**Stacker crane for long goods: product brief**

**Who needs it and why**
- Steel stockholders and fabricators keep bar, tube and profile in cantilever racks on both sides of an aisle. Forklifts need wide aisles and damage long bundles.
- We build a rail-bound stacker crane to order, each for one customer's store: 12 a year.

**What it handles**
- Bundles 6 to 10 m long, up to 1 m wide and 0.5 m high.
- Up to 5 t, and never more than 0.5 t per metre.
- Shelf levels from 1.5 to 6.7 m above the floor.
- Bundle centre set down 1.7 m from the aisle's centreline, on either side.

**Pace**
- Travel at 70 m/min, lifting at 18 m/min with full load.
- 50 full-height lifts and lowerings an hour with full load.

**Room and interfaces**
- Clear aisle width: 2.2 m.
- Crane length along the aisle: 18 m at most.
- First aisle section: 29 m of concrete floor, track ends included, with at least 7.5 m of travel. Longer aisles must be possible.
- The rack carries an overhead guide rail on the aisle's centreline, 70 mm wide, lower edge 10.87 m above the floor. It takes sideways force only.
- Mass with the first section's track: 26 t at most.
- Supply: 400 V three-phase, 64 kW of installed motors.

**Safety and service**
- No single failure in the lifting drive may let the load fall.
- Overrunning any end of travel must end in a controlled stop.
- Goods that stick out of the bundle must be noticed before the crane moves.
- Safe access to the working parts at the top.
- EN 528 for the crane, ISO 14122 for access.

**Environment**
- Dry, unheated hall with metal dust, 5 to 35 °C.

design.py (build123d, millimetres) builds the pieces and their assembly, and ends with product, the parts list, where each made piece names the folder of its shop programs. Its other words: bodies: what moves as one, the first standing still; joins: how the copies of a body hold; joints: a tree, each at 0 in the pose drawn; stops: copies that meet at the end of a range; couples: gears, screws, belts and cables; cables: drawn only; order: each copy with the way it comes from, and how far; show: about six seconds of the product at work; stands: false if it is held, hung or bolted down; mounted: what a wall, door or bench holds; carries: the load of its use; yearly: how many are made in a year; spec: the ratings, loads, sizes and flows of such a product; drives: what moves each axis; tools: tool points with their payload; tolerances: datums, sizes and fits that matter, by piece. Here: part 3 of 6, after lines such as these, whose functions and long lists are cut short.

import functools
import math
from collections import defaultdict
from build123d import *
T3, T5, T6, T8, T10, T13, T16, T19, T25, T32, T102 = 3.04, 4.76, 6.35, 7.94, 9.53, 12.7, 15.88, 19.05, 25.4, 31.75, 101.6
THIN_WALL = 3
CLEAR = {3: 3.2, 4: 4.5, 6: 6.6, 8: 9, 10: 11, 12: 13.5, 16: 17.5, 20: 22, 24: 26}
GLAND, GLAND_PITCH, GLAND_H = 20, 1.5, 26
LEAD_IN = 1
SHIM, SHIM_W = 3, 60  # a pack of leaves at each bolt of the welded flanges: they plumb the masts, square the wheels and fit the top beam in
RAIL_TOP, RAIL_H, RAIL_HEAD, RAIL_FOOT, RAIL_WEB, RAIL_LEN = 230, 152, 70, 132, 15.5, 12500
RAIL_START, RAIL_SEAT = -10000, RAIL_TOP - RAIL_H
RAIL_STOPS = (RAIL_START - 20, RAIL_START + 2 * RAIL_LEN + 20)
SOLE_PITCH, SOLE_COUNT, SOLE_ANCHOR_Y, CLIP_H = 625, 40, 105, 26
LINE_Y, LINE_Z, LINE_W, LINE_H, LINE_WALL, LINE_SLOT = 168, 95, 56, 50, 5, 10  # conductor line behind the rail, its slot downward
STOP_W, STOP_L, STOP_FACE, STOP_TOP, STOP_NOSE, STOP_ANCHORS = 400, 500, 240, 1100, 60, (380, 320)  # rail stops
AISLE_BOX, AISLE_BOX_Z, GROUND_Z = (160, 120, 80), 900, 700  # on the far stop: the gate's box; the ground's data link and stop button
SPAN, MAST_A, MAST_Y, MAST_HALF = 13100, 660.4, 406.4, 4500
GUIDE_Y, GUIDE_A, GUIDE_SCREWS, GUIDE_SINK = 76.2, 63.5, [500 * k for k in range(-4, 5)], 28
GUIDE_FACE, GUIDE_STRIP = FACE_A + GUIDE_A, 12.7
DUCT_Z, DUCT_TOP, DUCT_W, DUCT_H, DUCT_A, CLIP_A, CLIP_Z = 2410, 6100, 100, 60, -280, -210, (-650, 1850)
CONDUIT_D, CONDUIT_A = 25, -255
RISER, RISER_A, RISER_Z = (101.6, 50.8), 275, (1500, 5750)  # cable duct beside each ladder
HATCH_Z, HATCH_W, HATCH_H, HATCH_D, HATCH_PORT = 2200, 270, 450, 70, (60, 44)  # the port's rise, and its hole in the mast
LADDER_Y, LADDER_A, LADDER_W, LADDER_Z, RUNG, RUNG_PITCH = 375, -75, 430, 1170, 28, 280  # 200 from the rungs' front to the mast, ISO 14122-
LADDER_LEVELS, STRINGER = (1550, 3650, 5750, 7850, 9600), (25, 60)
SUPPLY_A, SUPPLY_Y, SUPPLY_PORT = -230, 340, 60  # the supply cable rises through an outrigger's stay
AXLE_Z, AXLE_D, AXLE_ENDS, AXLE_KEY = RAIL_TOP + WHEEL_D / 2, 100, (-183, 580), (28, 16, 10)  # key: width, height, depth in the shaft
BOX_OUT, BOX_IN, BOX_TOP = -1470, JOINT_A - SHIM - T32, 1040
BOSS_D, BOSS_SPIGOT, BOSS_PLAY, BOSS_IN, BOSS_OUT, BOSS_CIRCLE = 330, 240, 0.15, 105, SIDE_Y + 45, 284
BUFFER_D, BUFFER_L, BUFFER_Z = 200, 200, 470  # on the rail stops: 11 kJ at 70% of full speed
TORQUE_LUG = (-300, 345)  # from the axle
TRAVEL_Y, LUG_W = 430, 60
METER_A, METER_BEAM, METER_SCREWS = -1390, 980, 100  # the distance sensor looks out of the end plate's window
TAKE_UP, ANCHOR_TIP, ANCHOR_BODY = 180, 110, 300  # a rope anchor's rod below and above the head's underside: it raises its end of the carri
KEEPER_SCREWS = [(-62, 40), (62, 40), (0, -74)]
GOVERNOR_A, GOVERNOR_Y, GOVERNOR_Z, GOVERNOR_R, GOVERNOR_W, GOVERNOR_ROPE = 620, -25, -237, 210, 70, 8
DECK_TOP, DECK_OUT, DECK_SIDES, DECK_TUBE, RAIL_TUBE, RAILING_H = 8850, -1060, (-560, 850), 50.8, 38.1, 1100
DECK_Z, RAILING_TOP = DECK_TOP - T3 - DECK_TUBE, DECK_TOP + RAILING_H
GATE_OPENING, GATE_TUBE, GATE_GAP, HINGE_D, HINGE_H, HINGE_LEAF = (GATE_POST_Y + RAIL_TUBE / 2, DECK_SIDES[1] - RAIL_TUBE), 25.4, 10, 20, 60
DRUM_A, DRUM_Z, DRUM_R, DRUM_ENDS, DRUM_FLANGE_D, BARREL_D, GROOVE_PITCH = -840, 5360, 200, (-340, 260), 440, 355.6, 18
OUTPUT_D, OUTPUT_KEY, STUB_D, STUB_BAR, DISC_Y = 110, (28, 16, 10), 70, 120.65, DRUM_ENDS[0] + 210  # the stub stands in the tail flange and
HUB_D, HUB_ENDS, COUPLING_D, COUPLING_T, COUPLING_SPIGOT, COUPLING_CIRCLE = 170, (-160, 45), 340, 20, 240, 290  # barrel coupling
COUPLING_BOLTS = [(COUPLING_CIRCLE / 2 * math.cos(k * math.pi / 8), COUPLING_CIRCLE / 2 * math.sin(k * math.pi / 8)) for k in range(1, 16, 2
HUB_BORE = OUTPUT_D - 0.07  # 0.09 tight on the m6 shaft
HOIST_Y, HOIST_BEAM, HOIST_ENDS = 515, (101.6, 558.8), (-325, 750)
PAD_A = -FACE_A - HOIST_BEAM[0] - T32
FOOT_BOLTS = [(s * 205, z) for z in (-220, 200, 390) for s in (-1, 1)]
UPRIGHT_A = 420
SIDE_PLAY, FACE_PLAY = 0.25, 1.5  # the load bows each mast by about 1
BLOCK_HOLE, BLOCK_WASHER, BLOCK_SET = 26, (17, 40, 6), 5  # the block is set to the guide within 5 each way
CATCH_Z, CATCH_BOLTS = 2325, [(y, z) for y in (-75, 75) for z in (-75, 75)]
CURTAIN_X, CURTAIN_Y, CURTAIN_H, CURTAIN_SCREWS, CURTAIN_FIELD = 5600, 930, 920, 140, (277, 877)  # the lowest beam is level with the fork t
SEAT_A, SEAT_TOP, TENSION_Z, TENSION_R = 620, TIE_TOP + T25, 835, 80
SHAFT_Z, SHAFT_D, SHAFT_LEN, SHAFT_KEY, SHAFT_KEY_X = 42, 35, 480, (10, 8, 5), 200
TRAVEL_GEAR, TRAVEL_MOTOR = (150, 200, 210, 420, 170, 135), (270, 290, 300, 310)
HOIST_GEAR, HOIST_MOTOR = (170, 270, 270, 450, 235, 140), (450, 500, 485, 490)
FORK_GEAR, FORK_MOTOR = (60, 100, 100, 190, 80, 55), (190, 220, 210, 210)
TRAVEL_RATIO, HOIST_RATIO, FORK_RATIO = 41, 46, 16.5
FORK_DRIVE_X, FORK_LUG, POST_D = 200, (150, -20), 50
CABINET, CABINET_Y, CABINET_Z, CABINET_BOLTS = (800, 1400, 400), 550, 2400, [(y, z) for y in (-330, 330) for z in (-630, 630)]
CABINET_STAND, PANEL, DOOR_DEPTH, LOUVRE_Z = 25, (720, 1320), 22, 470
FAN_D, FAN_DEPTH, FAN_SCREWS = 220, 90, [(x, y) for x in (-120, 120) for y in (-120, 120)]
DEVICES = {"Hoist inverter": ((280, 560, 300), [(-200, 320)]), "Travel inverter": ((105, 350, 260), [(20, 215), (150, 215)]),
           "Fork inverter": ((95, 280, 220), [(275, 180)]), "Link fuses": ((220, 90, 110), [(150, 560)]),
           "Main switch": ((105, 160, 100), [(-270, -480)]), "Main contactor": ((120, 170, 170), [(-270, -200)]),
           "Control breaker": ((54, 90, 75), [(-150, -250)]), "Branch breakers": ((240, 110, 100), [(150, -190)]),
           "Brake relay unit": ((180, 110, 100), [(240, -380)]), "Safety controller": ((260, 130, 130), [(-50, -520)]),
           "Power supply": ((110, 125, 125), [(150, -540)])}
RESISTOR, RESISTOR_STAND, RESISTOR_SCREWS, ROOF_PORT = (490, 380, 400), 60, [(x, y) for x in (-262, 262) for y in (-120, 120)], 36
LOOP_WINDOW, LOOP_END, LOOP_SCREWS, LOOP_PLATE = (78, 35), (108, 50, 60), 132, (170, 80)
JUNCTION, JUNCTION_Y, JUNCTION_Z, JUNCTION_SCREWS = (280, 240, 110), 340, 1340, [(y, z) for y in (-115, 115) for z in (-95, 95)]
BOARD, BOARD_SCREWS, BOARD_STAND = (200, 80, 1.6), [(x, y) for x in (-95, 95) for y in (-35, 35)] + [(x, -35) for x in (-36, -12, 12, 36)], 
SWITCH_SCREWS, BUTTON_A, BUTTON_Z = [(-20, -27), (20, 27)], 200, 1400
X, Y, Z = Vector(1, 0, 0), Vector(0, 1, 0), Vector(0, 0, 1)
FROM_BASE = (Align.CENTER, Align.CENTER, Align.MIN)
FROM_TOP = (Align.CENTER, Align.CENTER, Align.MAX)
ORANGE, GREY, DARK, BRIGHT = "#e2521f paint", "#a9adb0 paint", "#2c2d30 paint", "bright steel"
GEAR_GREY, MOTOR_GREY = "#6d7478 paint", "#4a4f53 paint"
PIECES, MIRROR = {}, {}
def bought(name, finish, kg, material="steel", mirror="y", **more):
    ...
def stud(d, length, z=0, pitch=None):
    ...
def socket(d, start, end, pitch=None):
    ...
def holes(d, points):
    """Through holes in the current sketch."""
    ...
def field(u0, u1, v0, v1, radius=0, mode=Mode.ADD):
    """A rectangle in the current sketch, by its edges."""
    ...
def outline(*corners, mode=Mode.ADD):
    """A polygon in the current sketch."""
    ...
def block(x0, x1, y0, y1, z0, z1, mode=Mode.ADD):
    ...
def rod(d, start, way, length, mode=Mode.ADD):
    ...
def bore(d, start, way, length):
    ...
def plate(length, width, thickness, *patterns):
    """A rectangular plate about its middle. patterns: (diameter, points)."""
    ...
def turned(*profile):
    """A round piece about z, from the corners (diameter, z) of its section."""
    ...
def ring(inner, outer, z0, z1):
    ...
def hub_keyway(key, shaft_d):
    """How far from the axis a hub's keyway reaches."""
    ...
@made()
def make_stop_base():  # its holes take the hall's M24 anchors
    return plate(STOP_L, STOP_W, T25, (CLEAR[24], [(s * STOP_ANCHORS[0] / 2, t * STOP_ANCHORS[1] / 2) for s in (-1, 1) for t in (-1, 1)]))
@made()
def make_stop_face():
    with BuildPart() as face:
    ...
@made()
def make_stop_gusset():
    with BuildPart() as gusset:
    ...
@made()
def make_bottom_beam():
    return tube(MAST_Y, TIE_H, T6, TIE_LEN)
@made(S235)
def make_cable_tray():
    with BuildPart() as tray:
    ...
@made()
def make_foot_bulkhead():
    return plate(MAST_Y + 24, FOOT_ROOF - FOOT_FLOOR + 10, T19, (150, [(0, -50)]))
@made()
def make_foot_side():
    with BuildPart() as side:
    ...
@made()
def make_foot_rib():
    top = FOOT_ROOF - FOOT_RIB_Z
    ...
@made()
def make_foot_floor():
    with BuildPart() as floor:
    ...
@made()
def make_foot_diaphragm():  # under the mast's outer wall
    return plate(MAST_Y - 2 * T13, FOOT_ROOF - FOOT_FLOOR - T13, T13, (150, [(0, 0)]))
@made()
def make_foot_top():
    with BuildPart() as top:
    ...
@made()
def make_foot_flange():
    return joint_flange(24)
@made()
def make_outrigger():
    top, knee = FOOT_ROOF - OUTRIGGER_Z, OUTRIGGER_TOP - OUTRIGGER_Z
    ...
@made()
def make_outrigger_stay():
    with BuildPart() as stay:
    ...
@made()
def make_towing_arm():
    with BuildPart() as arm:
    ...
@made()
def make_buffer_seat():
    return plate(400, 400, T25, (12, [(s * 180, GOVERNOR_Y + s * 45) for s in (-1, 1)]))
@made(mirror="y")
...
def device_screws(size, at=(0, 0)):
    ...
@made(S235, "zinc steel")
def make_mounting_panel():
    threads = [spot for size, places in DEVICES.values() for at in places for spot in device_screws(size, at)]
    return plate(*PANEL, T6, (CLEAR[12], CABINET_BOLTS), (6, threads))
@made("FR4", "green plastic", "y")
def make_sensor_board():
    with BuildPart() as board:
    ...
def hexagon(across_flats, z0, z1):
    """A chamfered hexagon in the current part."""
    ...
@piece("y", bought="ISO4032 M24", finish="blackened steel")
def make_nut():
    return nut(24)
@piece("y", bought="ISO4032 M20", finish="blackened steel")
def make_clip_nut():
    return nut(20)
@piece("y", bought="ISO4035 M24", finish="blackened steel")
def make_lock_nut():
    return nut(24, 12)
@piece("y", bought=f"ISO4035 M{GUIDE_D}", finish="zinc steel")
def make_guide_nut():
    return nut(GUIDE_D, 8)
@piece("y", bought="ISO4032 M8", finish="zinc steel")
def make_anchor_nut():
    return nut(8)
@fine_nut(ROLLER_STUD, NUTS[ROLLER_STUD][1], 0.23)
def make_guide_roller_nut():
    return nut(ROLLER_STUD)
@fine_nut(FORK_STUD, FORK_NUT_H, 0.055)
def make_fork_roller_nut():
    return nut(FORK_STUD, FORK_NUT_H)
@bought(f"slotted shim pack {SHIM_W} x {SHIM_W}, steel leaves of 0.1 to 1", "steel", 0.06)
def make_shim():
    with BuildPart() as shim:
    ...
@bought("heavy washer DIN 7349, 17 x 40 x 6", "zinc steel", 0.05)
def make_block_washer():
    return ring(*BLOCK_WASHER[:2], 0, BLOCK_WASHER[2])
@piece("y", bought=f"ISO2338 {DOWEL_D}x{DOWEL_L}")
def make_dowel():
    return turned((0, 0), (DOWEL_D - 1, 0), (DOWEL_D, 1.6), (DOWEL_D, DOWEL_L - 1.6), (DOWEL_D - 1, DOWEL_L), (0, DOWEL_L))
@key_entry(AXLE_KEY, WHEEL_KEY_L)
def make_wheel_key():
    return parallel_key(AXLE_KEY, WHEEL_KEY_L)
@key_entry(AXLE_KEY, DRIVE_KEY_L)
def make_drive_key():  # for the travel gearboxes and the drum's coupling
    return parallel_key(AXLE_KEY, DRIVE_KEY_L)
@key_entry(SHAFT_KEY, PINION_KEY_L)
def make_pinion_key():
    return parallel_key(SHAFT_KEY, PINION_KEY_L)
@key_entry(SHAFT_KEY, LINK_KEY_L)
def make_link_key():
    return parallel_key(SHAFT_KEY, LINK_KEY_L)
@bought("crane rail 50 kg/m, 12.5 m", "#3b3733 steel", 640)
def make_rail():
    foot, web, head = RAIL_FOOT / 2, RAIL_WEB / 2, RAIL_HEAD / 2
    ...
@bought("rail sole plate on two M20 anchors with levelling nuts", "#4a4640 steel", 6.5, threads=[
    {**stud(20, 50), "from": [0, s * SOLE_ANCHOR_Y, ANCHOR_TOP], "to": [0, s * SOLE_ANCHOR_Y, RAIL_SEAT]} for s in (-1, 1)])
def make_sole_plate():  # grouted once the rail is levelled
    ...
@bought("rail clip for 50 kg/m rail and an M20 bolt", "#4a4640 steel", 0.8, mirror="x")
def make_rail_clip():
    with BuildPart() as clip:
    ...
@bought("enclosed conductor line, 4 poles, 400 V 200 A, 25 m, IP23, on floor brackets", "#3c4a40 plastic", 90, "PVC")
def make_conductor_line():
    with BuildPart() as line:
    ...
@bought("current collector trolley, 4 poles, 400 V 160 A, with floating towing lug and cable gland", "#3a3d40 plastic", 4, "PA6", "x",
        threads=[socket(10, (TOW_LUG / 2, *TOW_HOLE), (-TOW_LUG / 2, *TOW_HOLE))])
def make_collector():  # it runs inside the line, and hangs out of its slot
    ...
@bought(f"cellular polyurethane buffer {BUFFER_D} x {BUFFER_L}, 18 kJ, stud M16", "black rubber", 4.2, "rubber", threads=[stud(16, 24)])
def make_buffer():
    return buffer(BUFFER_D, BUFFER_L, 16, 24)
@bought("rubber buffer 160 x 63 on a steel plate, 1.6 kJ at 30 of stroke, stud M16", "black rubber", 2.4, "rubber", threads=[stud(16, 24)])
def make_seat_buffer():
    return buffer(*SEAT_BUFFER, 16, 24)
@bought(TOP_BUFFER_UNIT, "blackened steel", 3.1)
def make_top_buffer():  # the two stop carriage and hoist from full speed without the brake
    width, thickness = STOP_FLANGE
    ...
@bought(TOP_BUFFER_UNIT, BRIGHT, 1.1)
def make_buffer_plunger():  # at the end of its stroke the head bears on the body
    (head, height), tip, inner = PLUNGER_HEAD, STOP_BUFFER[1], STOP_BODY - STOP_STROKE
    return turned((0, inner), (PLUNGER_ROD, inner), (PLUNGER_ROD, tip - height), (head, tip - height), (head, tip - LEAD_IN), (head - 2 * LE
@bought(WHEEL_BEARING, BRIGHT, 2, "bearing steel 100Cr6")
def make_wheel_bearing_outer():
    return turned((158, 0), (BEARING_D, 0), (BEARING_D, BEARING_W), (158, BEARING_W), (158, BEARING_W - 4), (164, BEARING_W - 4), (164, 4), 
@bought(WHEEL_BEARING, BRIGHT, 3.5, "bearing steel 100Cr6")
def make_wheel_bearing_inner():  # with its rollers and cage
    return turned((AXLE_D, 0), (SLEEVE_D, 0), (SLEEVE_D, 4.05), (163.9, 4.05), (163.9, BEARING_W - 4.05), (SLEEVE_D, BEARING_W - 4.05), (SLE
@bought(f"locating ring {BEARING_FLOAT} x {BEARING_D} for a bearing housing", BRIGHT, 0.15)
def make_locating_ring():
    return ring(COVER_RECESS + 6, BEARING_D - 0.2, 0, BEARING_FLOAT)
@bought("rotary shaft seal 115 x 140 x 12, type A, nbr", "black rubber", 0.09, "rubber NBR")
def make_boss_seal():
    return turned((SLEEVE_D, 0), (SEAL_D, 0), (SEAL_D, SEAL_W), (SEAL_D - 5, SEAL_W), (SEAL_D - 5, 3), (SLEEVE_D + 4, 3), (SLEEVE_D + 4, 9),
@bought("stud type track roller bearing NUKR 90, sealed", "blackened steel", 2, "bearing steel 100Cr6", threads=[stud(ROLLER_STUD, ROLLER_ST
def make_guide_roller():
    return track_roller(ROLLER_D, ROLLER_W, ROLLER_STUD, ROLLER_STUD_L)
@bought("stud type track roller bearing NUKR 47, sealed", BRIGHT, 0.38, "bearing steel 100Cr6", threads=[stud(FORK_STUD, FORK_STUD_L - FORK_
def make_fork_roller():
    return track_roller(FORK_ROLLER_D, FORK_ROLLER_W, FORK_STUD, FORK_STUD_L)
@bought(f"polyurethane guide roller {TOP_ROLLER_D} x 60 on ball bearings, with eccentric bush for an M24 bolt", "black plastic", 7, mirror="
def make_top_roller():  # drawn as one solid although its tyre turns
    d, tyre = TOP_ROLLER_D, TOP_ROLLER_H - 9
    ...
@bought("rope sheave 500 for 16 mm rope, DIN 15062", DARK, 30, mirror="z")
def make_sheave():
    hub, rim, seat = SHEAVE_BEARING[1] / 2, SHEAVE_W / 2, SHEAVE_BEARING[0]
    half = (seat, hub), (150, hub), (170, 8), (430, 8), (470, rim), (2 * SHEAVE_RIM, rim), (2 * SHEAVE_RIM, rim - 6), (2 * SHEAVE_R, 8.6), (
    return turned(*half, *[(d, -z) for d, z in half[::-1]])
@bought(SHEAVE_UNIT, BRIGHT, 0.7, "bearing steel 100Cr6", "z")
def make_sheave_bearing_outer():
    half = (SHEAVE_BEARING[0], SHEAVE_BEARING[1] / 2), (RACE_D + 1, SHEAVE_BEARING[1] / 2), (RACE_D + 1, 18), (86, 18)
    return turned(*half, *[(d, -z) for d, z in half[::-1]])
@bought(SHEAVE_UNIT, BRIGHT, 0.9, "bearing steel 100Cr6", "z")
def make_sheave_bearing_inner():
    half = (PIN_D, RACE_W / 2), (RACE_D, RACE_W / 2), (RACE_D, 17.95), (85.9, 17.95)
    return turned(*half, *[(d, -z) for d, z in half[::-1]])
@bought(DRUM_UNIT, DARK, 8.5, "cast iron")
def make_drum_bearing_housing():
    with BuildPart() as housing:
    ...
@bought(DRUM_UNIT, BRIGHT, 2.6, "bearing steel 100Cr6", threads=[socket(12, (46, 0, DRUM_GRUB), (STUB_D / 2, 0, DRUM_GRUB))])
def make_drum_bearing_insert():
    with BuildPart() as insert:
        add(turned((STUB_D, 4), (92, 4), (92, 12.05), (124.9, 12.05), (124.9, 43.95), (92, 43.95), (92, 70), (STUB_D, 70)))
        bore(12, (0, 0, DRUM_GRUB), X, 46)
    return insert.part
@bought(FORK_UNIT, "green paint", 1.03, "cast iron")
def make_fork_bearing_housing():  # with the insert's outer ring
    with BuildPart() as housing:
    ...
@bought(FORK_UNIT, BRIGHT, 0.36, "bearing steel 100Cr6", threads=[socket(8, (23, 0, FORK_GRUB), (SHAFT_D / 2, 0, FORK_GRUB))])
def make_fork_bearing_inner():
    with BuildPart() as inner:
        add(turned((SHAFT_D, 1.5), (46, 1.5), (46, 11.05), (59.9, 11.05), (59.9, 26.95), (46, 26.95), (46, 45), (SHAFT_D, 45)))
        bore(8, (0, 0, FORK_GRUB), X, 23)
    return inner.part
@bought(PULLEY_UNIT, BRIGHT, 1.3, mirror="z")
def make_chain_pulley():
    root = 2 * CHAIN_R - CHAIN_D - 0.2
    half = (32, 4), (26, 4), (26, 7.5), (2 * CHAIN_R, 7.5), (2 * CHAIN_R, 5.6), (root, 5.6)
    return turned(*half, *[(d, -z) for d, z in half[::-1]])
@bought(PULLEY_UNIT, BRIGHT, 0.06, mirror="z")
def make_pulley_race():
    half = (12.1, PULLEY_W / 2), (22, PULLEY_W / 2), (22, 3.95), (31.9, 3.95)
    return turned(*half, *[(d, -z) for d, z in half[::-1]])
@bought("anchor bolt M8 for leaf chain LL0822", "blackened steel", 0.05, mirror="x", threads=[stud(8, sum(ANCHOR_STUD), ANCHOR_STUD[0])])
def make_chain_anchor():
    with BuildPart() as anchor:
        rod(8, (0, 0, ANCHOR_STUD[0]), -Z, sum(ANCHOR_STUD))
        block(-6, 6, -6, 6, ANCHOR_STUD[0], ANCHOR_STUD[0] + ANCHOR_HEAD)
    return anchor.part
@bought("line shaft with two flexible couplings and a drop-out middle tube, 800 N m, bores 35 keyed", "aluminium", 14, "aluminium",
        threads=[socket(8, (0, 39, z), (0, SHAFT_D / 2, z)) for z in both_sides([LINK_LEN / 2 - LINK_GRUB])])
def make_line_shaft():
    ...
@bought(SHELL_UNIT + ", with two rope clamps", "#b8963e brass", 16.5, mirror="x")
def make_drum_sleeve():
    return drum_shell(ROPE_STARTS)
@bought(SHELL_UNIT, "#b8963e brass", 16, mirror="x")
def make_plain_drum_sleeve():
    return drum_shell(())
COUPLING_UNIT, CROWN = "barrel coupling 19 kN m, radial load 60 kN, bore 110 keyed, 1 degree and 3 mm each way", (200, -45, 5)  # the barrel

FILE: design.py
@bought(COUPLING_UNIT, DARK, 22)
def make_coupling_sleeve():  # the drum rests on it as on a ball joint, so gearbox and tail bearing need not be in line
    (d, start, end), spigot, neck = CROWN, COUPLING_SPIGOT - BOSS_PLAY, HUB_D + 3
    with BuildPart() as housing:
        add(turned((neck, -70), (spigot - 2 * LEAD_IN, -70), (spigot, LEAD_IN - 70), (spigot, 0), (COUPLING_D, 0), (COUPLING_D, COUPLING_T), (230, COUPLING_T), (230, 35), (neck, 35),
                   (neck, end + 3), (d, end + 3), (d, start - 3), (neck, start - 3)))
        with Locations(*[(x, y, COUPLING_T) for x, y in COUPLING_BOLTS]):
            Hole(CLEAR[20] / 2, COUPLING_T)
    return housing.part


@bought(COUPLING_UNIT, BRIGHT, 24)
def make_coupling_hub():  # with its rollers; keyed, and shrunk on warm so that no pressing force goes through the gearbox
    (d, start, end), (low, high) = CROWN, HUB_ENDS
    with BuildPart() as hub:
        add(turned((HUB_BORE, low), (HUB_D, low), (HUB_D, start), (d - 0.05, start), (d - 0.05, end), (HUB_D, end), (HUB_D, high), (HUB_BORE + 2 * LEAD_IN, high), (HUB_BORE, high - LEAD_IN)))
        block(0, hub_keyway(OUTPUT_KEY, OUTPUT_D), -OUTPUT_KEY[0] / 2, OUTPUT_KEY[0] / 2, low, high, Mode.SUBTRACT)
    return hub.part



ENCODER_LEAD = 35  # under the cowl's top


def motor_levels(gear, motor):
    """Heights of the stator's foot and top, of the brake's top, and of the cowl's top."""
    foot = gear[3] + 0.2 * motor[0]
    return foot, foot + motor[1], foot + motor[1] + 0.4 * motor[3], foot + motor[1] + motor[3]


def rotor_d(motor):
    return round(0.13 * motor[0])


def gear_case(gear, motor):
    """The housing in the current part, with its oil chamber, bearing bosses and motor flange."""
    half_w, half_l, below, above, wheel, hub = gear
    with BuildPart(mode=Mode.PRIVATE) as case:
        with BuildSketch(Plane.XZ) as side:
            outline((-half_l, -below), (half_l, -below), (half_l, 0.5 * above), (0.75 * half_l, above), (-0.75 * half_l, above), (-half_l, 0.5 * above))
            fillet(side.vertices(), 0.15 * half_l)
        extrude(amount=half_w, both=True)
        fillet(case.edges().group_by(Axis.Y)[0] + case.edges().group_by(Axis.Y)[-1], 0.06 * half_l)
        rod(1.7 * hub, (0, -half_w - 8, 0), Y, 2 * half_w + 16)
        rod(0.9 * half_w, (-half_l - 6, 0, 0.2 * above), X, 2 * half_l + 12)  # inspection covers
        foot = motor_levels(gear, motor)[0]
        add(turned((0, above - 1), (0.62 * motor[0], above - 1), (0.62 * motor[0], foot - 20), (motor[0], foot - 20), (motor[0], foot), (0, foot)))
        bore(2 * wheel + 12, (0, -0.4 * half_w - 0.1, 0), Y, 0.8 * half_w + 0.2)
        bore(hub + 0.1, (0, -half_w - 8, 0), Y, 2 * half_w + 16)
        bore(rotor_d(motor) + 0.1, (0, 0, 0), Z, foot)
    add(case.part)


def lugged_case(gear, motor, lug, width, bolt):
    with BuildPart() as case:
        with BuildSketch(Plane.XZ):
            root = (math.copysign(0.85 * gear[1], lug[0]), 0.7 * lug[1])
            with Locations(lug, root):
                Circle(1.7 * bolt)
            make_hull()
            Circle(gear[4] + 8, mode=Mode.SUBTRACT)
            holes(CLEAR[bolt], [lug])
        extrude(amount=width / 2, both=True)
        gear_case(gear, motor)
    return case.part


def gear_output(gear, motor):
    """The output hub with its gear wheel, in the current part."""
    half_w, *_, wheel, hub = gear
    face = rotor_d(motor) / 2 + 0.2
    rod(hub, (0, -half_w - 8, 0), Y, 2 * half_w + 16)
    rod(2 * wheel, (0, face, 0), Y, 0.4 * half_w - face)


def hollow_output(gear, motor, d, key, key_way):
    with BuildPart() as output:
        gear_output(gear, motor)
        bore(d, (0, -gear[0] - 8, 0), Y, 2 * gear[0] + 16)
        with BuildSketch(Plane((0, 0, 0), x_dir=key_way, z_dir=Y)):
            field(0, hub_keyway(key, d), -key[0] / 2, key[0] / 2)
        extrude(amount=gear[0] + 8, both=True, mode=Mode.SUBTRACT)
    return output.part


def stator(gear, motor):
    d, (foot, top, *_) = motor[0], motor_levels(gear, motor)
    with BuildPart() as frame:
        add(turned((0, foot), (d, foot), (d, foot + 18), (0.84 * d, foot + 18), (0.84 * d, top - 18), (d, top - 18), (d, top), (0, top)))
        with BuildSketch(Plane.XY.offset(foot + 18)):
            with PolarLocations(0.45 * d, 28):
                Rectangle(0.09 * d, 0.018 * d)
        extrude(amount=top - foot - 36)
        block(0.3 * d, 0.72 * d, -0.24 * d, 0.24 * d, foot + 25, foot + 0.5 * d + 25)  # terminal box
        bore(0.5 * d + 2, (0, 0, foot + 30), Z, top - foot - 60)
        bore(rotor_d(motor) + 0.1, (0, 0, foot), Z, top - foot)
    return frame.part


def rotor(gear, motor):
    """Bevel pinion's shaft, cage, brake disc and fan."""
    d, shaft, (foot, top, brake, end) = motor[0], rotor_d(motor), motor_levels(gear, motor)
    disc = (top + brake) / 2
    return turned((0, 0.6 * gear[4]), (shaft, 0.6 * gear[4]), (shaft, foot + 30.1), (0.5 * d, foot + 30.1), (0.5 * d, top - 30.1), (shaft, top - 30.1), (shaft, disc - 8), (0.6 * d, disc - 8),
                  (0.6 * d, disc + 8), (shaft, disc + 8), (shaft, brake + 10), (0.85 * d, brake + 10), (0.85 * d, brake + 16), (shaft, brake + 40), (12, brake + 40), (12, end - 25), (0, end - 25))


def brake(gear, motor):
    d, (_, top, head, _) = motor[0], motor_levels(gear, motor)
    disc, opening = (top + head) / 2, rotor_d(motor) + 6
    return turned((opening, top), (0.72 * d, top), (0.72 * d, head), (opening, head), (opening, disc + 8.3), (0.6 * d + 4, disc + 8.3), (0.6 * d + 4, disc - 8.3), (opening, disc - 8.3))


def encoder(gear, motor):
    end = motor_levels(gear, motor)[3] - 3
    return turned((12.1, end - 55), (58, end - 55), (58, end), (0, end), (0, end - 20), (12.1, end - 20))


def cowl(gear, motor):
    d, (_, top, _, end) = motor[2], motor_levels(gear, motor)
    with BuildPart() as hood:
        add(turned((motor[0], top - 15), (d, top - 15), (d, end), (0, end), (0, end - 3), (d - 40, end - 3), (d - 6, end - 20), (d - 6, top), (motor[0], top)))
        fillet(hood.edges().group_by(Axis.Z)[-1], 16)
        with BuildSketch(Plane.XY.offset(end)):
            with PolarLocations(0.29 * d, 16):
                SlotOverall(0.2 * d, 9)
        extrude(amount=-3, mode=Mode.SUBTRACT)
        bore(14, (0, 0, end - ENCODER_LEAD), X, d)
    return hood.part


TRAVEL_DRIVE = f"helical-bevel gearbox i = {TRAVEL_RATIO}, hollow shaft {AXLE_D}, rubber-bushed torque lug, with motor 400 V 7.5 kW 1470 rpm, brake 100 N m and encoder"
HOIST_DRIVE = f"helical-bevel gearbox i = {HOIST_RATIO}, shaft 110, with motor 400 V 45 kW 1480 rpm, brake 800 N m and absolute encoder"
FORK_DRIVE = f"helical-bevel gearbox i = {FORK_RATIO}, hollow shaft 35, slip clutch, with motor 400 V 4 kW 1460 rpm, brake 40 N m and absolute encoder"


@bought(TRAVEL_DRIVE, GEAR_GREY, 150, "cast iron")
def make_travel_gearbox():
    return lugged_case(TRAVEL_GEAR, TRAVEL_MOTOR, TORQUE_LUG, LUG_W, 24)


@bought(TRAVEL_DRIVE, BRIGHT, 38)
def make_travel_output():
    return hollow_output(TRAVEL_GEAR, TRAVEL_MOTOR, AXLE_D, AXLE_KEY, -Z)


@bought(HOIST_DRIVE, "#7d8487 paint", 310, "cast iron")
def make_hoist_gearbox():
    reach = PAD_A - DRUM_A
    with BuildPart() as case:
        gear_case(HOIST_GEAR, HOIST_MOTOR)
        block(HOIST_GEAR[1] - 15, reach, -HOIST_GEAR[0] + 20, HOIST_GEAR[0] - 20, -240, 220)
        with BuildSketch(Plane.YZ.offset(reach)):
            field(-235, 235, -270, 430, 20)
            holes(CLEAR[24], FOOT_BOLTS)
        extrude(amount=-35)
        eye = Vector(-HOIST_GEAR[1] - 55, 0, 185)
        rod(44, eye + X * 28, X, 30)
        with Locations(Plane(eye, z_dir=Y)):
            Torus(32, 10)  # lifting eye
    return case.part


OUTPUT_SHOULDER = DRUM_ENDS[1] + HUB_ENDS[1] - HOIST_Y
DRUM_KEY_Y, DRUM_KEY_L = OUTPUT_SHOULDER - 105, DRIVE_KEY_L


@bought(HOIST_DRIVE, BRIGHT, 110)
def make_hoist_output():
    with BuildPart() as output:
        gear_output(HOIST_GEAR, HOIST_MOTOR)
        rod(130, (0, 0, 0), -Y, -OUTPUT_SHOULDER)
        rod(OUTPUT_D + 0.02, (0, OUTPUT_SHOULDER, 0), -Y, 210)
        with BuildSketch(Plane((0, DRUM_KEY_Y, OUTPUT_D / 2 - OUTPUT_KEY[2]))):
            SlotOverall(DRUM_KEY_L, OUTPUT_KEY[0], rotation=90)
        extrude(amount=20, mode=Mode.SUBTRACT)
    return output.part


@bought(FORK_DRIVE, MOTOR_GREY, 22, "cast iron")
def make_fork_gearbox():
    return lugged_case(FORK_GEAR, FORK_MOTOR, FORK_LUG, LUG_W / 2, 16)


@bought(FORK_DRIVE, BRIGHT, 3.2)
def make_fork_output():
    return hollow_output(FORK_GEAR, FORK_MOTOR, SHAFT_D, SHAFT_KEY, -X)


@bought(TRAVEL_DRIVE, MOTOR_GREY, 48, "cast iron")
def make_travel_stator():
    return stator(TRAVEL_GEAR, TRAVEL_MOTOR)


@bought(TRAVEL_DRIVE, BRIGHT, 20)
def make_travel_rotor():
    return rotor(TRAVEL_GEAR, TRAVEL_MOTOR)


@bought(TRAVEL_DRIVE, "blackened steel", 11)
def make_travel_brake():
    return brake(TRAVEL_GEAR, TRAVEL_MOTOR)


@bought(TRAVEL_DRIVE, "aluminium", 0.4, "aluminium")
def make_travel_encoder():
    return encoder(TRAVEL_GEAR, TRAVEL_MOTOR)


@bought(TRAVEL_DRIVE, GEAR_GREY, 2.5)
def make_travel_cowl():
    return cowl(TRAVEL_GEAR, TRAVEL_MOTOR)


@bought(HOIST_DRIVE, "#3a3d40 paint", 235, "cast iron")
def make_hoist_stator():
    return stator(HOIST_GEAR, HOIST_MOTOR)


@bought(HOIST_DRIVE, BRIGHT, 95)
def make_hoist_rotor():
    return rotor(HOIST_GEAR, HOIST_MOTOR)


@bought(HOIST_DRIVE, "blackened steel", 48)
def make_hoist_brake():
    return brake(HOIST_GEAR, HOIST_MOTOR)


@bought(HOIST_DRIVE, "aluminium", 0.4, "aluminium")
def make_hoist_encoder():
    return encoder(HOIST_GEAR, HOIST_MOTOR)

@bought(HOIST_DRIVE, GEAR_GREY, 9)
def make_hoist_cowl():
    return cowl(HOIST_GEAR, HOIST_MOTOR)


@bought(FORK_DRIVE, MOTOR_GREY, 22, "cast iron")
def make_fork_stator():
    return stator(FORK_GEAR, FORK_MOTOR)


@bought(FORK_DRIVE, BRIGHT, 9)
def make_fork_rotor():
    return rotor(FORK_GEAR, FORK_MOTOR)


@bought(FORK_DRIVE, "blackened steel", 5)
def make_fork_brake():
    return brake(FORK_GEAR, FORK_MOTOR)


@bought(FORK_DRIVE, "aluminium", 0.4, "aluminium")
def make_fork_encoder():
    return encoder(FORK_GEAR, FORK_MOTOR)


@bought(FORK_DRIVE, GEAR_GREY, 1.2)
def make_fork_cowl():
    return cowl(FORK_GEAR, FORK_MOTOR)


# ---- Safety gear and access ----

GOVERNOR_UNIT, GOVERNOR_FACE = "overspeed governor, wheel 420 for 8 mm rope, trips at 0.5 m/s, with safety switch", 26


@bought(GOVERNOR_UNIT, DARK, 13, mirror="z")
def make_governor_body():
    half = (24.2, GOVERNOR_W / 2), (90, GOVERNOR_W / 2), (90, GOVERNOR_FACE), (280, GOVERNOR_FACE), (280, 10), (300, 10)
    return turned(*half, *[(d, -z) for d, z in half[::-1]])


@bought(GOVERNOR_UNIT, DARK, 11, mirror="z")
def make_governor_wheel():
    rim, root = 2 * GOVERNOR_R + 26, 2 * GOVERNOR_R - GOVERNOR_ROPE - 0.4
    half = (300.1, 10.05), (280.1, 10.05), (280.1, GOVERNOR_FACE), (330, GOVERNOR_FACE), (340, 18), (rim, 18), (rim, 10), (root, 4.3)
    return turned(*half, *[(d, -z) for d, z in half[::-1]])


TENSION_A = GOVERNOR_R - TENSION_R


@bought("governor rope tensioner, two sprung pulleys 160, with slack switch", DARK, 11)
def make_rope_tensioner():
    height = TENSION_Z - SEAT_TOP
    with BuildPart() as tensioner:
        with BuildSketch():
            Rectangle(390, 120)
            holes(CLEAR[12], [(-180, -45), (180, 45), (-180, 45), (180, -45)])
        extrude(amount=10)
        for s in (-1, 1):
            block(-TENSION_A - 25, TENSION_A + 25, 20 * s - 4, 20 * s + 4, 10, height + 25)
            rod(20, (s * TENSION_A, -20, height), Y, 40)
            rod(2 * TENSION_R - GOVERNOR_ROPE - 0.4, (s * TENSION_A, -10, height), Y, 20)
    return tensioner.part


GEAR_H, GEAR_DEPTH, PULL_ROD = 250, 72, 370


@bought("progressive safety gear, braking force 95 kN, for a 76 mm guide, with pull rod and rope clamps", DARK, 23, threads=[socket(16, (x, y, 0), (x, y, 36)) for x, y in CATCH_BOLTS])
def make_safety_gear():  # the two slow the loaded carriage, 117 kN, at 0.6 g; each is tripped by the governor of its own mast
    rope = Vector(GOVERNOR_Y, 0, UPRIGHT_A - GOVERNOR_A + GOVERNOR_R)
    with BuildPart() as gear:
        block(-110, 110, -GEAR_H / 2, GEAR_H / 2, 0, GEAR_DEPTH)
        block(-GUIDE_Y / 2 - 3, GUIDE_Y / 2 + 3, -GEAR_H / 2, GEAR_H / 2, UPRIGHT_A - GUIDE_FACE - 3 - FACE_PLAY - BLOCK_SET, GEAR_DEPTH, Mode.SUBTRACT)
        for s in (-1, 1):  # the pull rod lifts the wedges
            rod(10, rope, s * Y, PULL_ROD / 2)
            with Locations(rope + s * Y * (PULL_ROD / 2 - 15)):
                Box(26, 30, 13)
        for x, y in CATCH_BOLTS:
            bore(16, (x, y, 0), Z, 36)
    return gear.part


@bought("rope wedge socket for 16 mm with load cell 50 kN, amplifier 24 V 4 to 20 mA and slack switch, on a threaded rod M24", "zinc steel", 7, threads=[stud(24, TAKE_UP + ANCHOR_TIP, ANCHOR_TIP)])
def make_rope_anchor():
    body = (24, 0), (76, 0), (76, -70), (30, -70), (30, -120), (64, -130), (40, -ANCHOR_BODY), (0, -ANCHOR_BODY)
    return turned((0, ANCHOR_TIP), (24, ANCHOR_TIP), *[(d, z - TAKE_UP) for d, z in body])


def ladder_threads():
    edge = LADDER_W / 2 + STRINGER[0] / 2
    return [socket(10, (s * edge, 0, z - LADDER_Z), (s * (edge - 20), 0, z - LADDER_Z)) for z in LADDER_LEVELS for s in (-1, 1)]


@bought("aluminium fixed ladder 8.8 m with fall-arrest rail, DIN 18799", "#d5d8da aluminium", 39, "aluminium", "x", threads=ladder_threads())
def make_ladder():  # a rung is level with the platform; stiles and rail go on to the railing's top
    height, front = RAILING_TOP - LADDER_Z, STRINGER[1] / 2
    with BuildPart() as ladder:
        with BuildSketch():
            with GridLocations(LADDER_W, 1, 2, 1):
                Rectangle(*STRINGER)
            field(-15, 15, front - 4, front + 26)
        extrude(amount=height)
        with Locations(*[(0, front - RUNG / 2, z) for z in range((DECK_TOP - LADDER_Z) % RUNG_PITCH, height, RUNG_PITCH)]):
            Box(LADDER_W, RUNG, RUNG, align=FROM_TOP)
        for thread in ladder_threads():
            bore(10, thread["from"], Vector(thread["to"]) - Vector(thread["from"]), 20)
    return ladder.part


GATE_HINGE = f"weld-on self-closing spring hinge {HINGE_D} x {2 * HINGE_H}"


@bought(GATE_HINGE, "zinc steel", 0.22, mirror="x")
def make_hinge_pin():
    with BuildPart() as half:
        rod(HINGE_D, (0, 0, 0), -Z, HINGE_H)
        rod(HINGE_D / 2, (0, 0, 0), Z, HINGE_H - 10)
        block(-4, 4, 0, HINGE_LEAF, -HINGE_H, -2)
    return half.part


@bought(GATE_HINGE, "zinc steel", 0.15, mirror="x")
def make_hinge_barrel():  # with the spring
    with BuildPart() as half:
        rod(HINGE_D, (0, 0, 0), Z, HINGE_H)
        block(-4, 4, -HINGE_LEAF, 0, 2, HINGE_H)
        bore(HINGE_D / 2 + 0.1, (0, 0, 0), Z, HINGE_H - 9)
    return half.part


# ---- Electrics ----

def tab(x, y, d, width=30, slot=0):
    """A fixing tab on z = 0, in the current part. slot: how far its hole is drawn out along y."""
    block(x - width / 2, x + width / 2, y - 13, y + 13, 0, THIN_WALL)
    with BuildSketch(Plane((x, y, 0)), mode=Mode.PRIVATE) as hole:
        SlotCenterToCenter(slot, CLEAR[d], rotation=90) if slot else Circle(CLEAR[d] / 2)
    extrude(hole.sketch, amount=THIN_WALL, mode=Mode.SUBTRACT)


@bought("steel cable trunking 100 x 60 with lid", GREY, 13)
def make_trunking():
    with BuildPart() as trunking:
        with BuildSketch(Plane.XZ):
            field(-DUCT_W / 2, DUCT_W / 2, 0, DUCT_H)
            field(1.5 - DUCT_W / 2, DUCT_W / 2 - 1.5, 1.5, DUCT_H - 1.5, mode=Mode.SUBTRACT)
        extrude(amount=DUCT_Z - DUCT_TOP)
        for z in clip_levels()[:2]:
            tab(CLIP_A - DUCT_A, z - DUCT_Z, 8, 42, slot=6)
    return trunking.part


CONDUIT_TOP = 9700


@bought("steel conduit 25 with two saddles", "#d5d8da paint", 3.5)
def make_conduit():
    with BuildPart() as conduit:
        rod(CONDUIT_D, (0, 0, CONDUIT_D / 2 + 1), Y, CONDUIT_TOP - DUCT_TOP)
        for z in clip_levels()[2:]:
            tab(CLIP_A - CONDUIT_A, z - DUCT_TOP, 8, 92, slot=6)
        bore(CONDUIT_D - 3, (0, 0, CONDUIT_D / 2 + 1), Y, CONDUIT_TOP - DUCT_TOP)
    return conduit.part


@bought("rubber blanking grommet 70", "black rubber", 0.03, "rubber")
def make_grommet():
    return turned((0, -T6 + 0.5), (HATCH_D, -T6 + 0.5), (HATCH_D, 0), (HATCH_D + 10, 0), (HATCH_D + 4, 4), (0, 4))


@bought("rubber cable grommet 60, for a cable of 30", "black rubber", 0.04, "rubber")
def make_cable_grommet():
    return turned((30.2, -T13), (SUPPLY_PORT, -T13), (SUPPLY_PORT, 0), (SUPPLY_PORT + 10, 0), (SUPPLY_PORT + 4, 4), (30.2, 4))


@bought("light grid 600 for load outline, transmitter or receiver, 24 V, one switching output, on its post", GREY, 5, "aluminium")
def make_light_curtain():
    with BuildPart() as curtain:
        with BuildSketch():
            RectangleRounded(CURTAIN_SCREWS + 30, 70, 6)
            holes(CLEAR[10], [(s * CURTAIN_SCREWS / 2, 0) for s in (-1, 1)])
        extrude(amount=10)
        with BuildSketch():
            RectangleRounded(90, 50, 6)
        extrude(amount=CURTAIN_H)
        block(43, 45, -12, 12, *CURTAIN_FIELD, Mode.SUBTRACT)  # its window, toward the other end
    return curtain.part


@bought("laser distance sensor 100 m, 24 V", "#1f2326 plastic", 0.9, "aluminium")
def make_distance_sensor():
    with BuildPart() as sensor:
        block(-45, 45, -38, 38, 0, 85)
        rod(44, (-57, 0, BOX_TOP - METER_BEAM), X, 12)
        for s in (-1, 1):
            tab(0, s * METER_SCREWS / 2, 8, 32)
    return sensor.part


@bought("self-adhesive reflector foil 200 x 200", "white plastic", 0.04, "PET", "z")
def make_reflector():
    return plate(200, 200, 1)


@bought("brass cable gland M20 x 1.5 with strain relief, for cables 7 to 13", "chrome", 0.04, "brass", threads=[stud(GLAND, 9, pitch=GLAND_PITCH)])
def make_cable_gland():
    with BuildPart() as gland:
        add(turned((0, -9), (GLAND, -9), (GLAND, 10), (0, 10)))
        hexagon(24, 0, 5)
        hexagon(24, 10, GLAND_H)
        bore(12.4, (0, 0, -9), Z, GLAND_H + 9)
    return gland.part


def sensor_case(height, head=None):
    """head: diameter and height of the face that looks along z."""
    with BuildPart() as case:
        block(-28, 28, -35, 35, 0, THIN_WALL)
        block(-13, 13, -35, 35, 0, height)
        if head:
            rod(head[0], (0, 0, 0), Z, head[1])
        for x, y in SWITCH_SCREWS:
            bore(CLEAR[4], (x, y, 0), Z, THIN_WALL)
            bore(CLEAR[4], (-x, y, 0), Z, THIN_WALL)
    return case.part


@bought("inductive safety sensor, flush head 30, 2 channels, 24 V, opens when steel is within 15 mm in front of it", "#d8b718 plastic", 0.2, "PBT-GF30")
def make_limit_switch():  # the cam passes it at 4 to 10, as the carriage floats between the masts; the roller blocks keep 12 to its side
    return sensor_case(20, (30, 38))


@bought("photoelectric sensor with background suppression, 24 V, range set within 30 to 600 mm", "#1f2326 plastic", 0.1, "PBT-GF30")
def make_flag_sensor():
    return sensor_case(36, (16, 38))


@bought("laser scanner 270 degrees, 24 V 3 W, field set within 4 m, relay output, on its mounting plate", "#1f2326 plastic", 0.3, "PBT-GF30")
def make_end_scanner():  # it scans square to its axis
    return sensor_case(45, (56, 85))


@bought("wireless Ethernet bridge for PROFIsafe, with built-in aerial, 24 V", "#1f2326 plastic", 0.2, "PBT-GF30")
def make_data_link():
    return sensor_case(45)


@bought("end bracket with strain relief, for an energy chain 35 x 78 inside, bend radius 125, 3.8 m", "black plastic", 0.2, "PA6-GF30")
def make_chain_end():
    with BuildPart() as end:
        with BuildSketch():
            Rectangle(*LOOP_END[:2])
            Rectangle(*LOOP_WINDOW, mode=Mode.SUBTRACT)
        extrude(amount=LOOP_END[2])
        for s in (-1, 1):
            tab(s * LOOP_SCREWS / 2, 0, 6)
    return end.part


STOP_STATION = "emergency stop button in a wall box, two NC contacts"


@bought(STOP_STATION, "grey plastic", 0.071, "ABS")
def make_stop_button_base():
    with BuildPart() as base:
        with BuildSketch():
            RectangleRounded(68, 68, 5)
            holes(CLEAR[4], [(x, y) for x in (-20, 20) for y in (-27, 27)])
        extrude(amount=27)
        block(-31.5, 31.5, -31.5, 31.5, 2.5, 27, Mode.SUBTRACT)
        bore(20.4, (0, -34, 13.5), Y, 68)
        block(-11, 11, -20, 20, 2.5, 27)  # contact blocks
    return base.part


@bought(STOP_STATION, "yellow plastic", 0.054, "ABS")
def make_stop_button_lid():
    with BuildPart() as lid:
        with BuildSketch(Plane.XY.offset(27)):
            RectangleRounded(68, 68, 5)
        extrude(amount=26)
        block(-31.5, 31.5, -31.5, 31.5, 27, 50.5, Mode.SUBTRACT)
        rod(29.5, (0, 0, 53), Z, 11)
    return lid.part


@bought(STOP_STATION, "red plastic", 0.014, "PA6")
def make_stop_button_head():
    return turned((0, 64), (18, 64), (18, 73), (40, 73), (40, 84), (28, 92), (0, 92))


def enclosure(size, wall, bosses, d, stand):
    """An open box on z = 0, with bosses that stand inside its back."""
    with BuildPart() as box:
        with BuildSketch():
            RectangleRounded(*size[:2], 3 * wall)
        extrude(amount=size[2])
        block(wall - size[0] / 2, size[0] / 2 - wall, wall - size[1] / 2, size[1] / 2 - wall, wall, size[2], Mode.SUBTRACT)
        for x, y in bosses:
            rod(2.4 * d, (x, y, 0), Z, stand)
            bore(d, (x, y, 0), Z, stand)
    return box.part


CABINET_UNIT, CABINET_SLOT = "steel control cabinet 800 x 1400 x 400, IP54, with louvred door, main switch handle and cable entry", (680, 200)
ROOF_THREADS = [Vector(x, CABINET[1] / 2, CABINET[2] / 2 + z) for x, z in RESISTOR_SCREWS]


@bought(CABINET_UNIT, "#c9ccc8 paint", 45, mirror="x", threads=[socket(6, spot, spot - Y * 14) for spot in ROOF_THREADS])
def make_cabinet():
    with BuildPart() as cabinet:
        add(enclosure(CABINET, 2, CABINET_BOLTS, CLEAR[12], CABINET_STAND))
        block(-CABINET_SLOT[0] / 2, CABINET_SLOT[0] / 2, -CABINET[1] / 2, 2 - CABINET[1] / 2, 60, 60 + CABINET_SLOT[1], Mode.SUBTRACT)  # brush cable entry
        bore(ROOF_PORT, (0, CABINET[1] / 2, CABINET[2] / 2), -Y, 2)
        for spot in ROOF_THREADS:
            rod(20, spot, -Y, 14)
            bore(6, spot, -Y, 14)
    return cabinet.part


@bought(CABINET_UNIT, "#c9ccc8 paint", 22, mirror="x", threads=[socket(4, (x, y - LOUVRE_Z, 2), (x, y - LOUVRE_Z, -9)) for x, y in FAN_SCREWS])
def make_cabinet_door():
    with BuildPart() as door:
        add(enclosure((CABINET[0], CABINET[1], DOOR_DEPTH), 2, [], 0, 0))
        block(-15, 15, -90, 90, -25, 0)
        y, z = DEVICES["Main switch"][1][0]
        rod(66, (-y, z, 0), -Z, 12)
        block(-y - 8, -y + 8, z - 45, z + 45, -35, 0)
        for y in (-LOUVRE_Z, LOUVRE_Z):
            block(-130, 130, y - 130, y + 130, -12, 0)
            with Locations((0, y, -5)), GridLocations(1, 24, 1, 9):
                Box(220, 9, 16, mode=Mode.SUBTRACT)
        for x, y in FAN_SCREWS:
            bore(4, (x, y - LOUVRE_Z, 2), -Z, 11)
    return door.part


@bought("filter fan 24 V 60 W, 700 m3/h", "#1f2326 plastic", 2.4, "PC-ABS V0", "x")
def make_filter_fan():
    with BuildPart() as fan:
        add(plate(260, 260, 2 * THIN_WALL, (CLEAR[4], FAN_SCREWS), (FAN_D - 8, [(0, 0)])))
        add(ring(FAN_D - 8, FAN_D, 0, FAN_DEPTH))
        rod(80, (0, 0, 20), Z, FAN_DEPTH - 20)
        with Locations((0, 0, FAN_DEPTH / 2)), PolarLocations(FAN_D / 4 + 16, 7):
            Box(FAN_D / 2 - 37, 30, 3, rotation=(35, 0, 0))
    return fan.part


def device(size, finned=False, screw=6):
    """A panel-mounted unit: case and terminal ledge, with a tab above and below. finned: a heat sink in its back, over its own fan."""
    w, h, deep = size
    with BuildPart() as unit:
        block(-w / 2, w / 2, -h / 2, h / 2, 0, 0.7 * deep)
        block(4 - w / 2, w / 2 - 4, -0.35 * h, 0.46 * h, 0, deep)
        block(-0.3 * w, 0.3 * w, 0.15 * h, 0.35 * h, deep - 2, deep, Mode.SUBTRACT)
        if finned:
            with Locations((0, 45, THIN_WALL)), GridLocations(10, 1, w // 10 - 1, 1):
                Box(7, h, 0.45 * deep, align=FROM_BASE, mode=Mode.SUBTRACT)
        for x, y in device_screws(size):
            tab(x, y, screw, 0.6 * w)
    return unit.part


@bought("frequency inverter 400 V 55 kW 110 A, safe torque off, brake chopper, heat sink with fan", "#30343a paint", 36, "aluminium", "x")
def make_hoist_inverter():
    return device(DEVICES["Hoist inverter"][0], finned=True)


@bought("frequency inverter 400 V 11 kW 24 A, safe torque off, heat sink with fan", "#30343a paint", 6, "aluminium", "x")
def make_travel_inverter():
    return device(DEVICES["Travel inverter"][0], finned=True)


@bought("frequency inverter 400 V 5.5 kW 12.5 A, safe torque off, heat sink with fan", "#30343a paint", 4, "aluminium", "x")
def make_fork_inverter():
    return device(DEVICES["Fork inverter"][0], finned=True)


@bought("safety PLC 24 V with Ethernet, 32 inputs, 2 analogue inputs, 16 outputs", "#d8b718 plastic", 1.5, "PC-ABS V0", "x")
def make_safety_controller():
    return device(DEVICES["Safety controller"][0])


@bought("power supply 400 V to 24 V 20 A 480 W, four outputs with electronic fuses of 5 A", "#8f969b plastic", 1.6, "PC-ABS V0", "x")
def make_power_supply():
    return device(DEVICES["Power supply"][0])


@bought("main switch with circuit breaker 400 V 160 A, earth terminals and shaft to the door's handle", "#50555a plastic", 2.5, "PC-ABS V0", "x")
def make_main_switch():
    with BuildPart() as switch:
        add(device(DEVICES["Main switch"][0]))
        rod(10, (0, 0, 0), Z, CABINET[2] + DOOR_DEPTH - CABINET_STAND - T6 - 2.5)
    return switch.part


@bought("safety contactor 400 V 160 A, coil 24 V", "#50555a plastic", 3.5, "PC-ABS V0", "x")
def make_main_contactor():
    return device(DEVICES["Main contactor"][0])


@bought("circuit breaker 400 V 3 A, 3 poles", "#d5d8da plastic", 0.4, "PC-ABS V0", "x")
def make_control_breaker():
    return device(DEVICES["Control breaker"][0])


@bought("four circuit breakers on a busbar, 400 V, 3 poles: 25 A, 25 A, 16 A and 6 A", "#d5d8da plastic", 1.8, "PC-ABS V0", "x")
def make_branch_breakers():
    return device(DEVICES["Branch breakers"][0])


@bought("three pairs of DC link fuses on a busbar, 700 V: 32 A, 32 A and 20 A", "#d5d8da plastic", 1.2, "PC-ABS V0", "x")
def make_link_fuses():
    return device(DEVICES["Link fuses"][0])


@bought("safe input box 24 V, IP65, with Ethernet, key switch and sockets for the aisle gate's switch and the store's control", "#d8b718 plastic", 0.9, "PC-ABS V0", "x")
def make_aisle_box():
    return device(AISLE_BOX, screw=8)


@bought("four brake rectifiers with relays, 400 V 1.5 A, coils 24 V", "#50555a plastic", 1, "PC-ABS V0", "x")
def make_brake_relay_unit():
    return device(DEVICES["Brake relay unit"][0])


@bought("braking resistor 12 ohm, 12 kW lasting and 47 kW peak, with thermal switch, in a louvred cage on feet with heat shield", "zinc steel", 34, mirror="x")
def make_braking_resistor():  # lowering 5 t once a minute gives it 10 kW
    length, width, height = RESISTOR
    with BuildPart() as resistor:
        block(-length / 2, length / 2, -width / 2, width / 2, RESISTOR_STAND, RESISTOR_STAND + height)
        with Locations((0, 0, RESISTOR_STAND + height)), GridLocations(30, 1, 15, 1):
            Box(10, width - 40, 12, mode=Mode.SUBTRACT)
        block(-length / 2, length / 2, -width / 2, width / 2, RESISTOR_STAND / 2, RESISTOR_STAND / 2 + 2)  # heat shield
        block(-50, 50, -50, 50, 0, RESISTOR_STAND)  # terminal box, over the roof's hole
        for x, y in RESISTOR_SCREWS:
            with Locations((math.copysign(length / 2, x), y, 0)):
                Box(6, 26, RESISTOR_STAND + 20, align=FROM_BASE)
            tab(x, y, 6, 36)
    return resistor.part


JUNCTION_UNIT, JUNCTION_PORTS = "aluminium junction box 280 x 240 x 110, IP65, with lid and cable glands", [38 * k for k in range(-3, 4)]


@bought(JUNCTION_UNIT, "#c9ccc8 paint", 2.6, "aluminium", "x", threads=[socket(3, (x, y, BOARD_STAND), (x, y, 3)) for x, y in BOARD_SCREWS])
def make_junction_box():
    with BuildPart() as box:
        add(enclosure(JUNCTION, 3, JUNCTION_SCREWS, CLEAR[6], 5))
        for x, y in BOARD_SCREWS:
            rod(7, (x, y, 0), Z, BOARD_STAND)
            bore(3, (x, y, 3), Z, BOARD_STAND)
        for x in JUNCTION_PORTS:
            rod(34, (x, -JUNCTION[1] / 2, 45), -Y, 20)
            bore(22, (x, 3 - JUNCTION[1] / 2, 45), -Y, 23)
    return box.part


@bought(JUNCTION_UNIT, "#c9ccc8 paint", 0.9, "aluminium", "x")
def make_junction_lid():
    return enclosure((JUNCTION[0], JUNCTION[1], 14), 3, [], 0, 0)


# ---- Where each copy stands, what it is joined to, and the order in which it goes on ----

PLACES, BODIES, JOINS, ORDER = defaultdict(list), {"track": []}, [], []
STANDARD = {"Bolt": "ISO4017", "Screw": "ISO4762", "Sunk screw": "ISO10642", "Set screw": "ISO4026"}
THREAD_LOCK, PATCH = "thread lock", "nylon patch"  # the liquid would crack plastic cases: their screws come patched, DIN 267-28
FLAT, SIDE, CROSS = (Z, X), (-Y, X), (X, Y)  # a piece's z and x: its sketch lies in plan, along the rail, or across it


def across(side):
    """CROSS, turned over for the side toward -y."""
    return side * X, side * Y


def hall(v):
    """A point or direction of the crane, as it stands in the hall."""
    v = Vector(v)
    return [round(-v.Y, 6) + 0, round(v.X, 6) + 0, round(v.Z, 6) + 0]

class Unit:
    """A subassembly, with a frame of its own. hand -1 mirrors it along the rail."""

    def __init__(self, name, body, origin=(0, 0, 0), hand=1):
        self.name, self.body, self.origin, self.hand, self.steps = name, body, Vector(origin), hand, [] if name else ORDER

    def way(self, v):
        v = Vector(v)
        return Vector(self.hand * v.X, v.Y, v.Z)

    def at(self, point):
        return self.origin + self.way(point)

    def place(self, name, point, axes=FLAT, body=None):
        z, x = self.way(axes[0]), self.way(axes[1])
        if self.hand < 0:
            z, x = -z if MIRROR[name] == "z" else z, -x if MIRROR[name] == "x" else x
        PLACES[name].append(Location(Plane(hall(self.at(point)), x_dir=hall(x), z_dir=hall(z))))
        BODIES.setdefault(body or self.body, []).append(copy := f"{name}-{len(PLACES[name])}")
        return copy

    def step(self, copies, way, travel=300):
        """way: where they come from, or a list of moves from their place outward."""
        how = {"path": [hall(self.way(move)) for move in way]} if isinstance(way, list) else {"from": hall(self.way(way)), "travel": travel}
        self.steps.append({"put": copies, **(how if self.steps else {})})

    def put(self, name, points, axes=FLAT, way=Z, travel=300, weld=(), body=None, **joins):
        """One copy, or a list of them. weld, press, glue: the copies that each is joined to."""
        copies = [self.place(name, point, axes, body) for point in (points if isinstance(points, list) else [points])]
        self.step(copies, way, travel)
        JOINS.extend([copy, other, kind] for kind, others in {"weld": weld, **joins}.items() for other in others for copy in copies)
        return copies if isinstance(points, list) else copies[0]

    def fasten(self, kind, d, length, points, head, body=None, then=None, lock=""):
        """Screws whose heads bear at the points and look toward head. then: the rest of their way out. Bolts are 8.8, from M20 10.9; socket screws 12.9."""
        lock = lock or THREAD_LOCK * (d >= 6 and length <= 2.5 * d)  # short screws stretch too little to stay tight
        name = f"{kind} M{d}x{length}" + (lock and f", {lock}")
        PIECES[name], MIRROR[name] = {"bought": f"{STANDARD[kind]} M{d}x{length}", "finish": "blackened steel" if d == 24 else "zinc steel"}, "y"
        return self.put(name, points, (head, Y if abs(head.X) > 0.5 else X), [head * (length + 5), then] if then else head, length + 5, body=body)

    def take(self, other, way=Z, travel=300):
        """Puts in a subassembly that has been built aside."""
        ORDER.append({"group": other.name, "steps": other.steps})
        self.step(["@" + other.name], way, travel)

    def part(self, name=None, body=None, offset=(0, 0, 0)):
        return Unit(name, body or self.body, self.at(offset), self.hand)


def join(kind, first, *others):
    JOINS.extend([first, other, kind] for other in others)


def gearmotor(unit, name, point, axes, output_body, rotor_body, way, travel):
    parts = [unit.place(f"{name} {part}", point, axes) for part in ("gearbox", "stator", "brake", "encoder", "cowl")]
    parts += [unit.place(f"{name} output", point, axes, output_body), unit.place(f"{name} rotor", point, axes, rotor_body)]
    unit.step(parts, way, travel)


JOINTS, COUPLES, STOPS = [], [], []


def hinge(name, on, at, axis, **more):
    JOINTS.append({"name": name, "type": "hinge", "on": on, "moves": name, "at": hall(at), "axis": hall(axis), **more})


def slide(name, on, moves, at, axis, limits):
    JOINTS.append({"name": name, "type": "slide", "on": on, "moves": moves, "at": hall(at), "axis": hall(axis), "range": limits})


def sheave(unit, point, axes, way, travel=300):
    """A sheave on its bearing."""
    body = f"sheave {len(PLACES['Sheave']) + 1}"
    group = unit.part(f"{body} with bearing")
    wheel = group.put("Sheave", point, axes, body=body)
    rings = [group.place("Sheave bearing outer", point, axes, body), group.place("Sheave bearing inner", point, axes)]
    group.step(rings, axes[0], 100)
    join("press", rings[0], wheel)
    unit.take(group, way, travel)
    hinge(body, unit.body, unit.at(point), unit.way(axes[0]))


def keeper(unit, pin, point, axes):
    """A sheave pin, its triangular keeper and their bolts."""
    out, along = axes
    up = out.cross(along)
    unit.put(pin, point, axes, out, 200)
    unit.put("Keeper plate", tuple(Vector(point) + out * T10 / 2), axes, out, 50)
    unit.fasten("Bolt", 16, 30, [Vector(point) + out * T10], out)
    unit.fasten("Bolt", 12, 25, [Vector(point) + out * T10 + along * u + up * v for u, v in KEEPER_SCREWS], out)


def shims(unit, points, normal):
    """A slotted pack at each bolt of a flange, slid in from the nearer side."""
    for s in (-1, 1):
        unit.put("Shim", [point for point in points if s * point[1] > 0], (normal, -s * Y), s * Y, 2 * SHIM_W)


def sensor(unit, name, point, axes, seat=THIN_WALL):
    """A sensor, or a stop button's base, on its pad. seat: the height at which its two screws bear."""
    out, along = axes
    up = Y if out.Z else Z
    unit.put(name, point, axes, out, 30)
    unit.fasten("Screw", 4, 10, [Vector(point) + out * seat + along * u + up * v for u, v in SWITCH_SCREWS], out)


def stop_button(unit, point, axes):
    sensor(unit, "Stop button base", point, axes, 2.5)
    unit.step([unit.place("Stop button lid", point, axes), unit.place("Stop button head", point, axes)], axes[0])


def chain_end(unit, y, z):
    """One end of the energy chain, under its plate."""
    unit.put("Chain end", (RISER_A, y, z - T10 / 2), (-Z, X), -Z, 40)
    unit.fasten("Screw", 6, 12, [(RISER_A + s * LOOP_SCREWS / 2, y, z - T10 / 2 - THIN_WALL) for s in (-1, 1)], -Z, lock=PATCH)


def lay_track():
    site, stations = Unit(None, "track"), [RAIL_START + SOLE_PITCH * (k + 0.5) for k in range(SOLE_COUNT)]
    fixed = [*site.put("Sole plate", [(x, 0, 0) for x in stations])]
    rails = [site.put("Rail", (RAIL_START + k * RAIL_LEN, 0, RAIL_SEAT)) for k in (0, 1)]
    join("weld", *rails)  # thermit-welded between two sole plates, and ground flush
    for s in (-1, 1):
        for x, clip in zip(stations, site.put("Rail clip", [(x, 0, RAIL_SEAT) for x in stations], (Z, s * X), travel=200)):
            join("clamp", clip, rails[x > RAIL_START + RAIL_LEN])
    site.put("Clip nut", [(x, s * SOLE_ANCHOR_Y, RAIL_SEAT + CLIP_H) for x in stations for s in (-1, 1)], travel=40)
    fixed.append(site.put("Conductor line", (RAIL_START, LINE_Y, LINE_Z)))
    for hand, x in zip((1, -1), RAIL_STOPS):
        stop = Unit(f"rail stop {hand}", "track", (x, 0, 0), hand)
        base = stop.put("Stop base", (-STOP_NOSE - STOP_L / 2, 0, T25 / 2))
        gussets = stop.put("Stop gusset", [(-T25, s * 70, T25) for s in (-1, 1)], SIDE, weld=[base])
        face = stop.put("Stop face", (-T25 / 2, 0, BUFFER_Z), CROSS, X, weld=gussets)
        if hand < 0:
            stop.put("Switch pad", (T8 / 2, 0, GROUND_Z), CROSS, X, weld=[face])
            stop.put("Switch pad", (-T25 - T8 / 2, 0, GROUND_Z), CROSS, -X, weld=[face])
            sensor(stop, "Data link", (T8, 0, GROUND_Z), CROSS)
            stop_button(stop, (-T25 - T8, 0, GROUND_Z), (-X, Y))
            stop.put("Aisle box", (-T25, 0, AISLE_BOX_Z), (-X, -Y), -X)
            stop.fasten("Bolt", 8, 16, [(-T25 - THIN_WALL, y, z) for y, z in device_screws(AISLE_BOX, (0, AISLE_BOX_Z))], -X)
        stop.put("Buffer", (0, 0, BUFFER_Z), CROSS, X, 40)
        stop.put("Reflector", (0.5, 0, METER_BEAM), CROSS, X, 40, glue=[face])
        site.take(stop, travel=1200)
        fixed.append(base)
    return fixed


def ends(name=None, body="crane"):
    """The near end and the far one."""
    return [Unit(name and f"{label} {name}", body, (-hand * SPAN / 2, 0, 0), hand) for label, hand in (("near", 1), ("far", -1))]
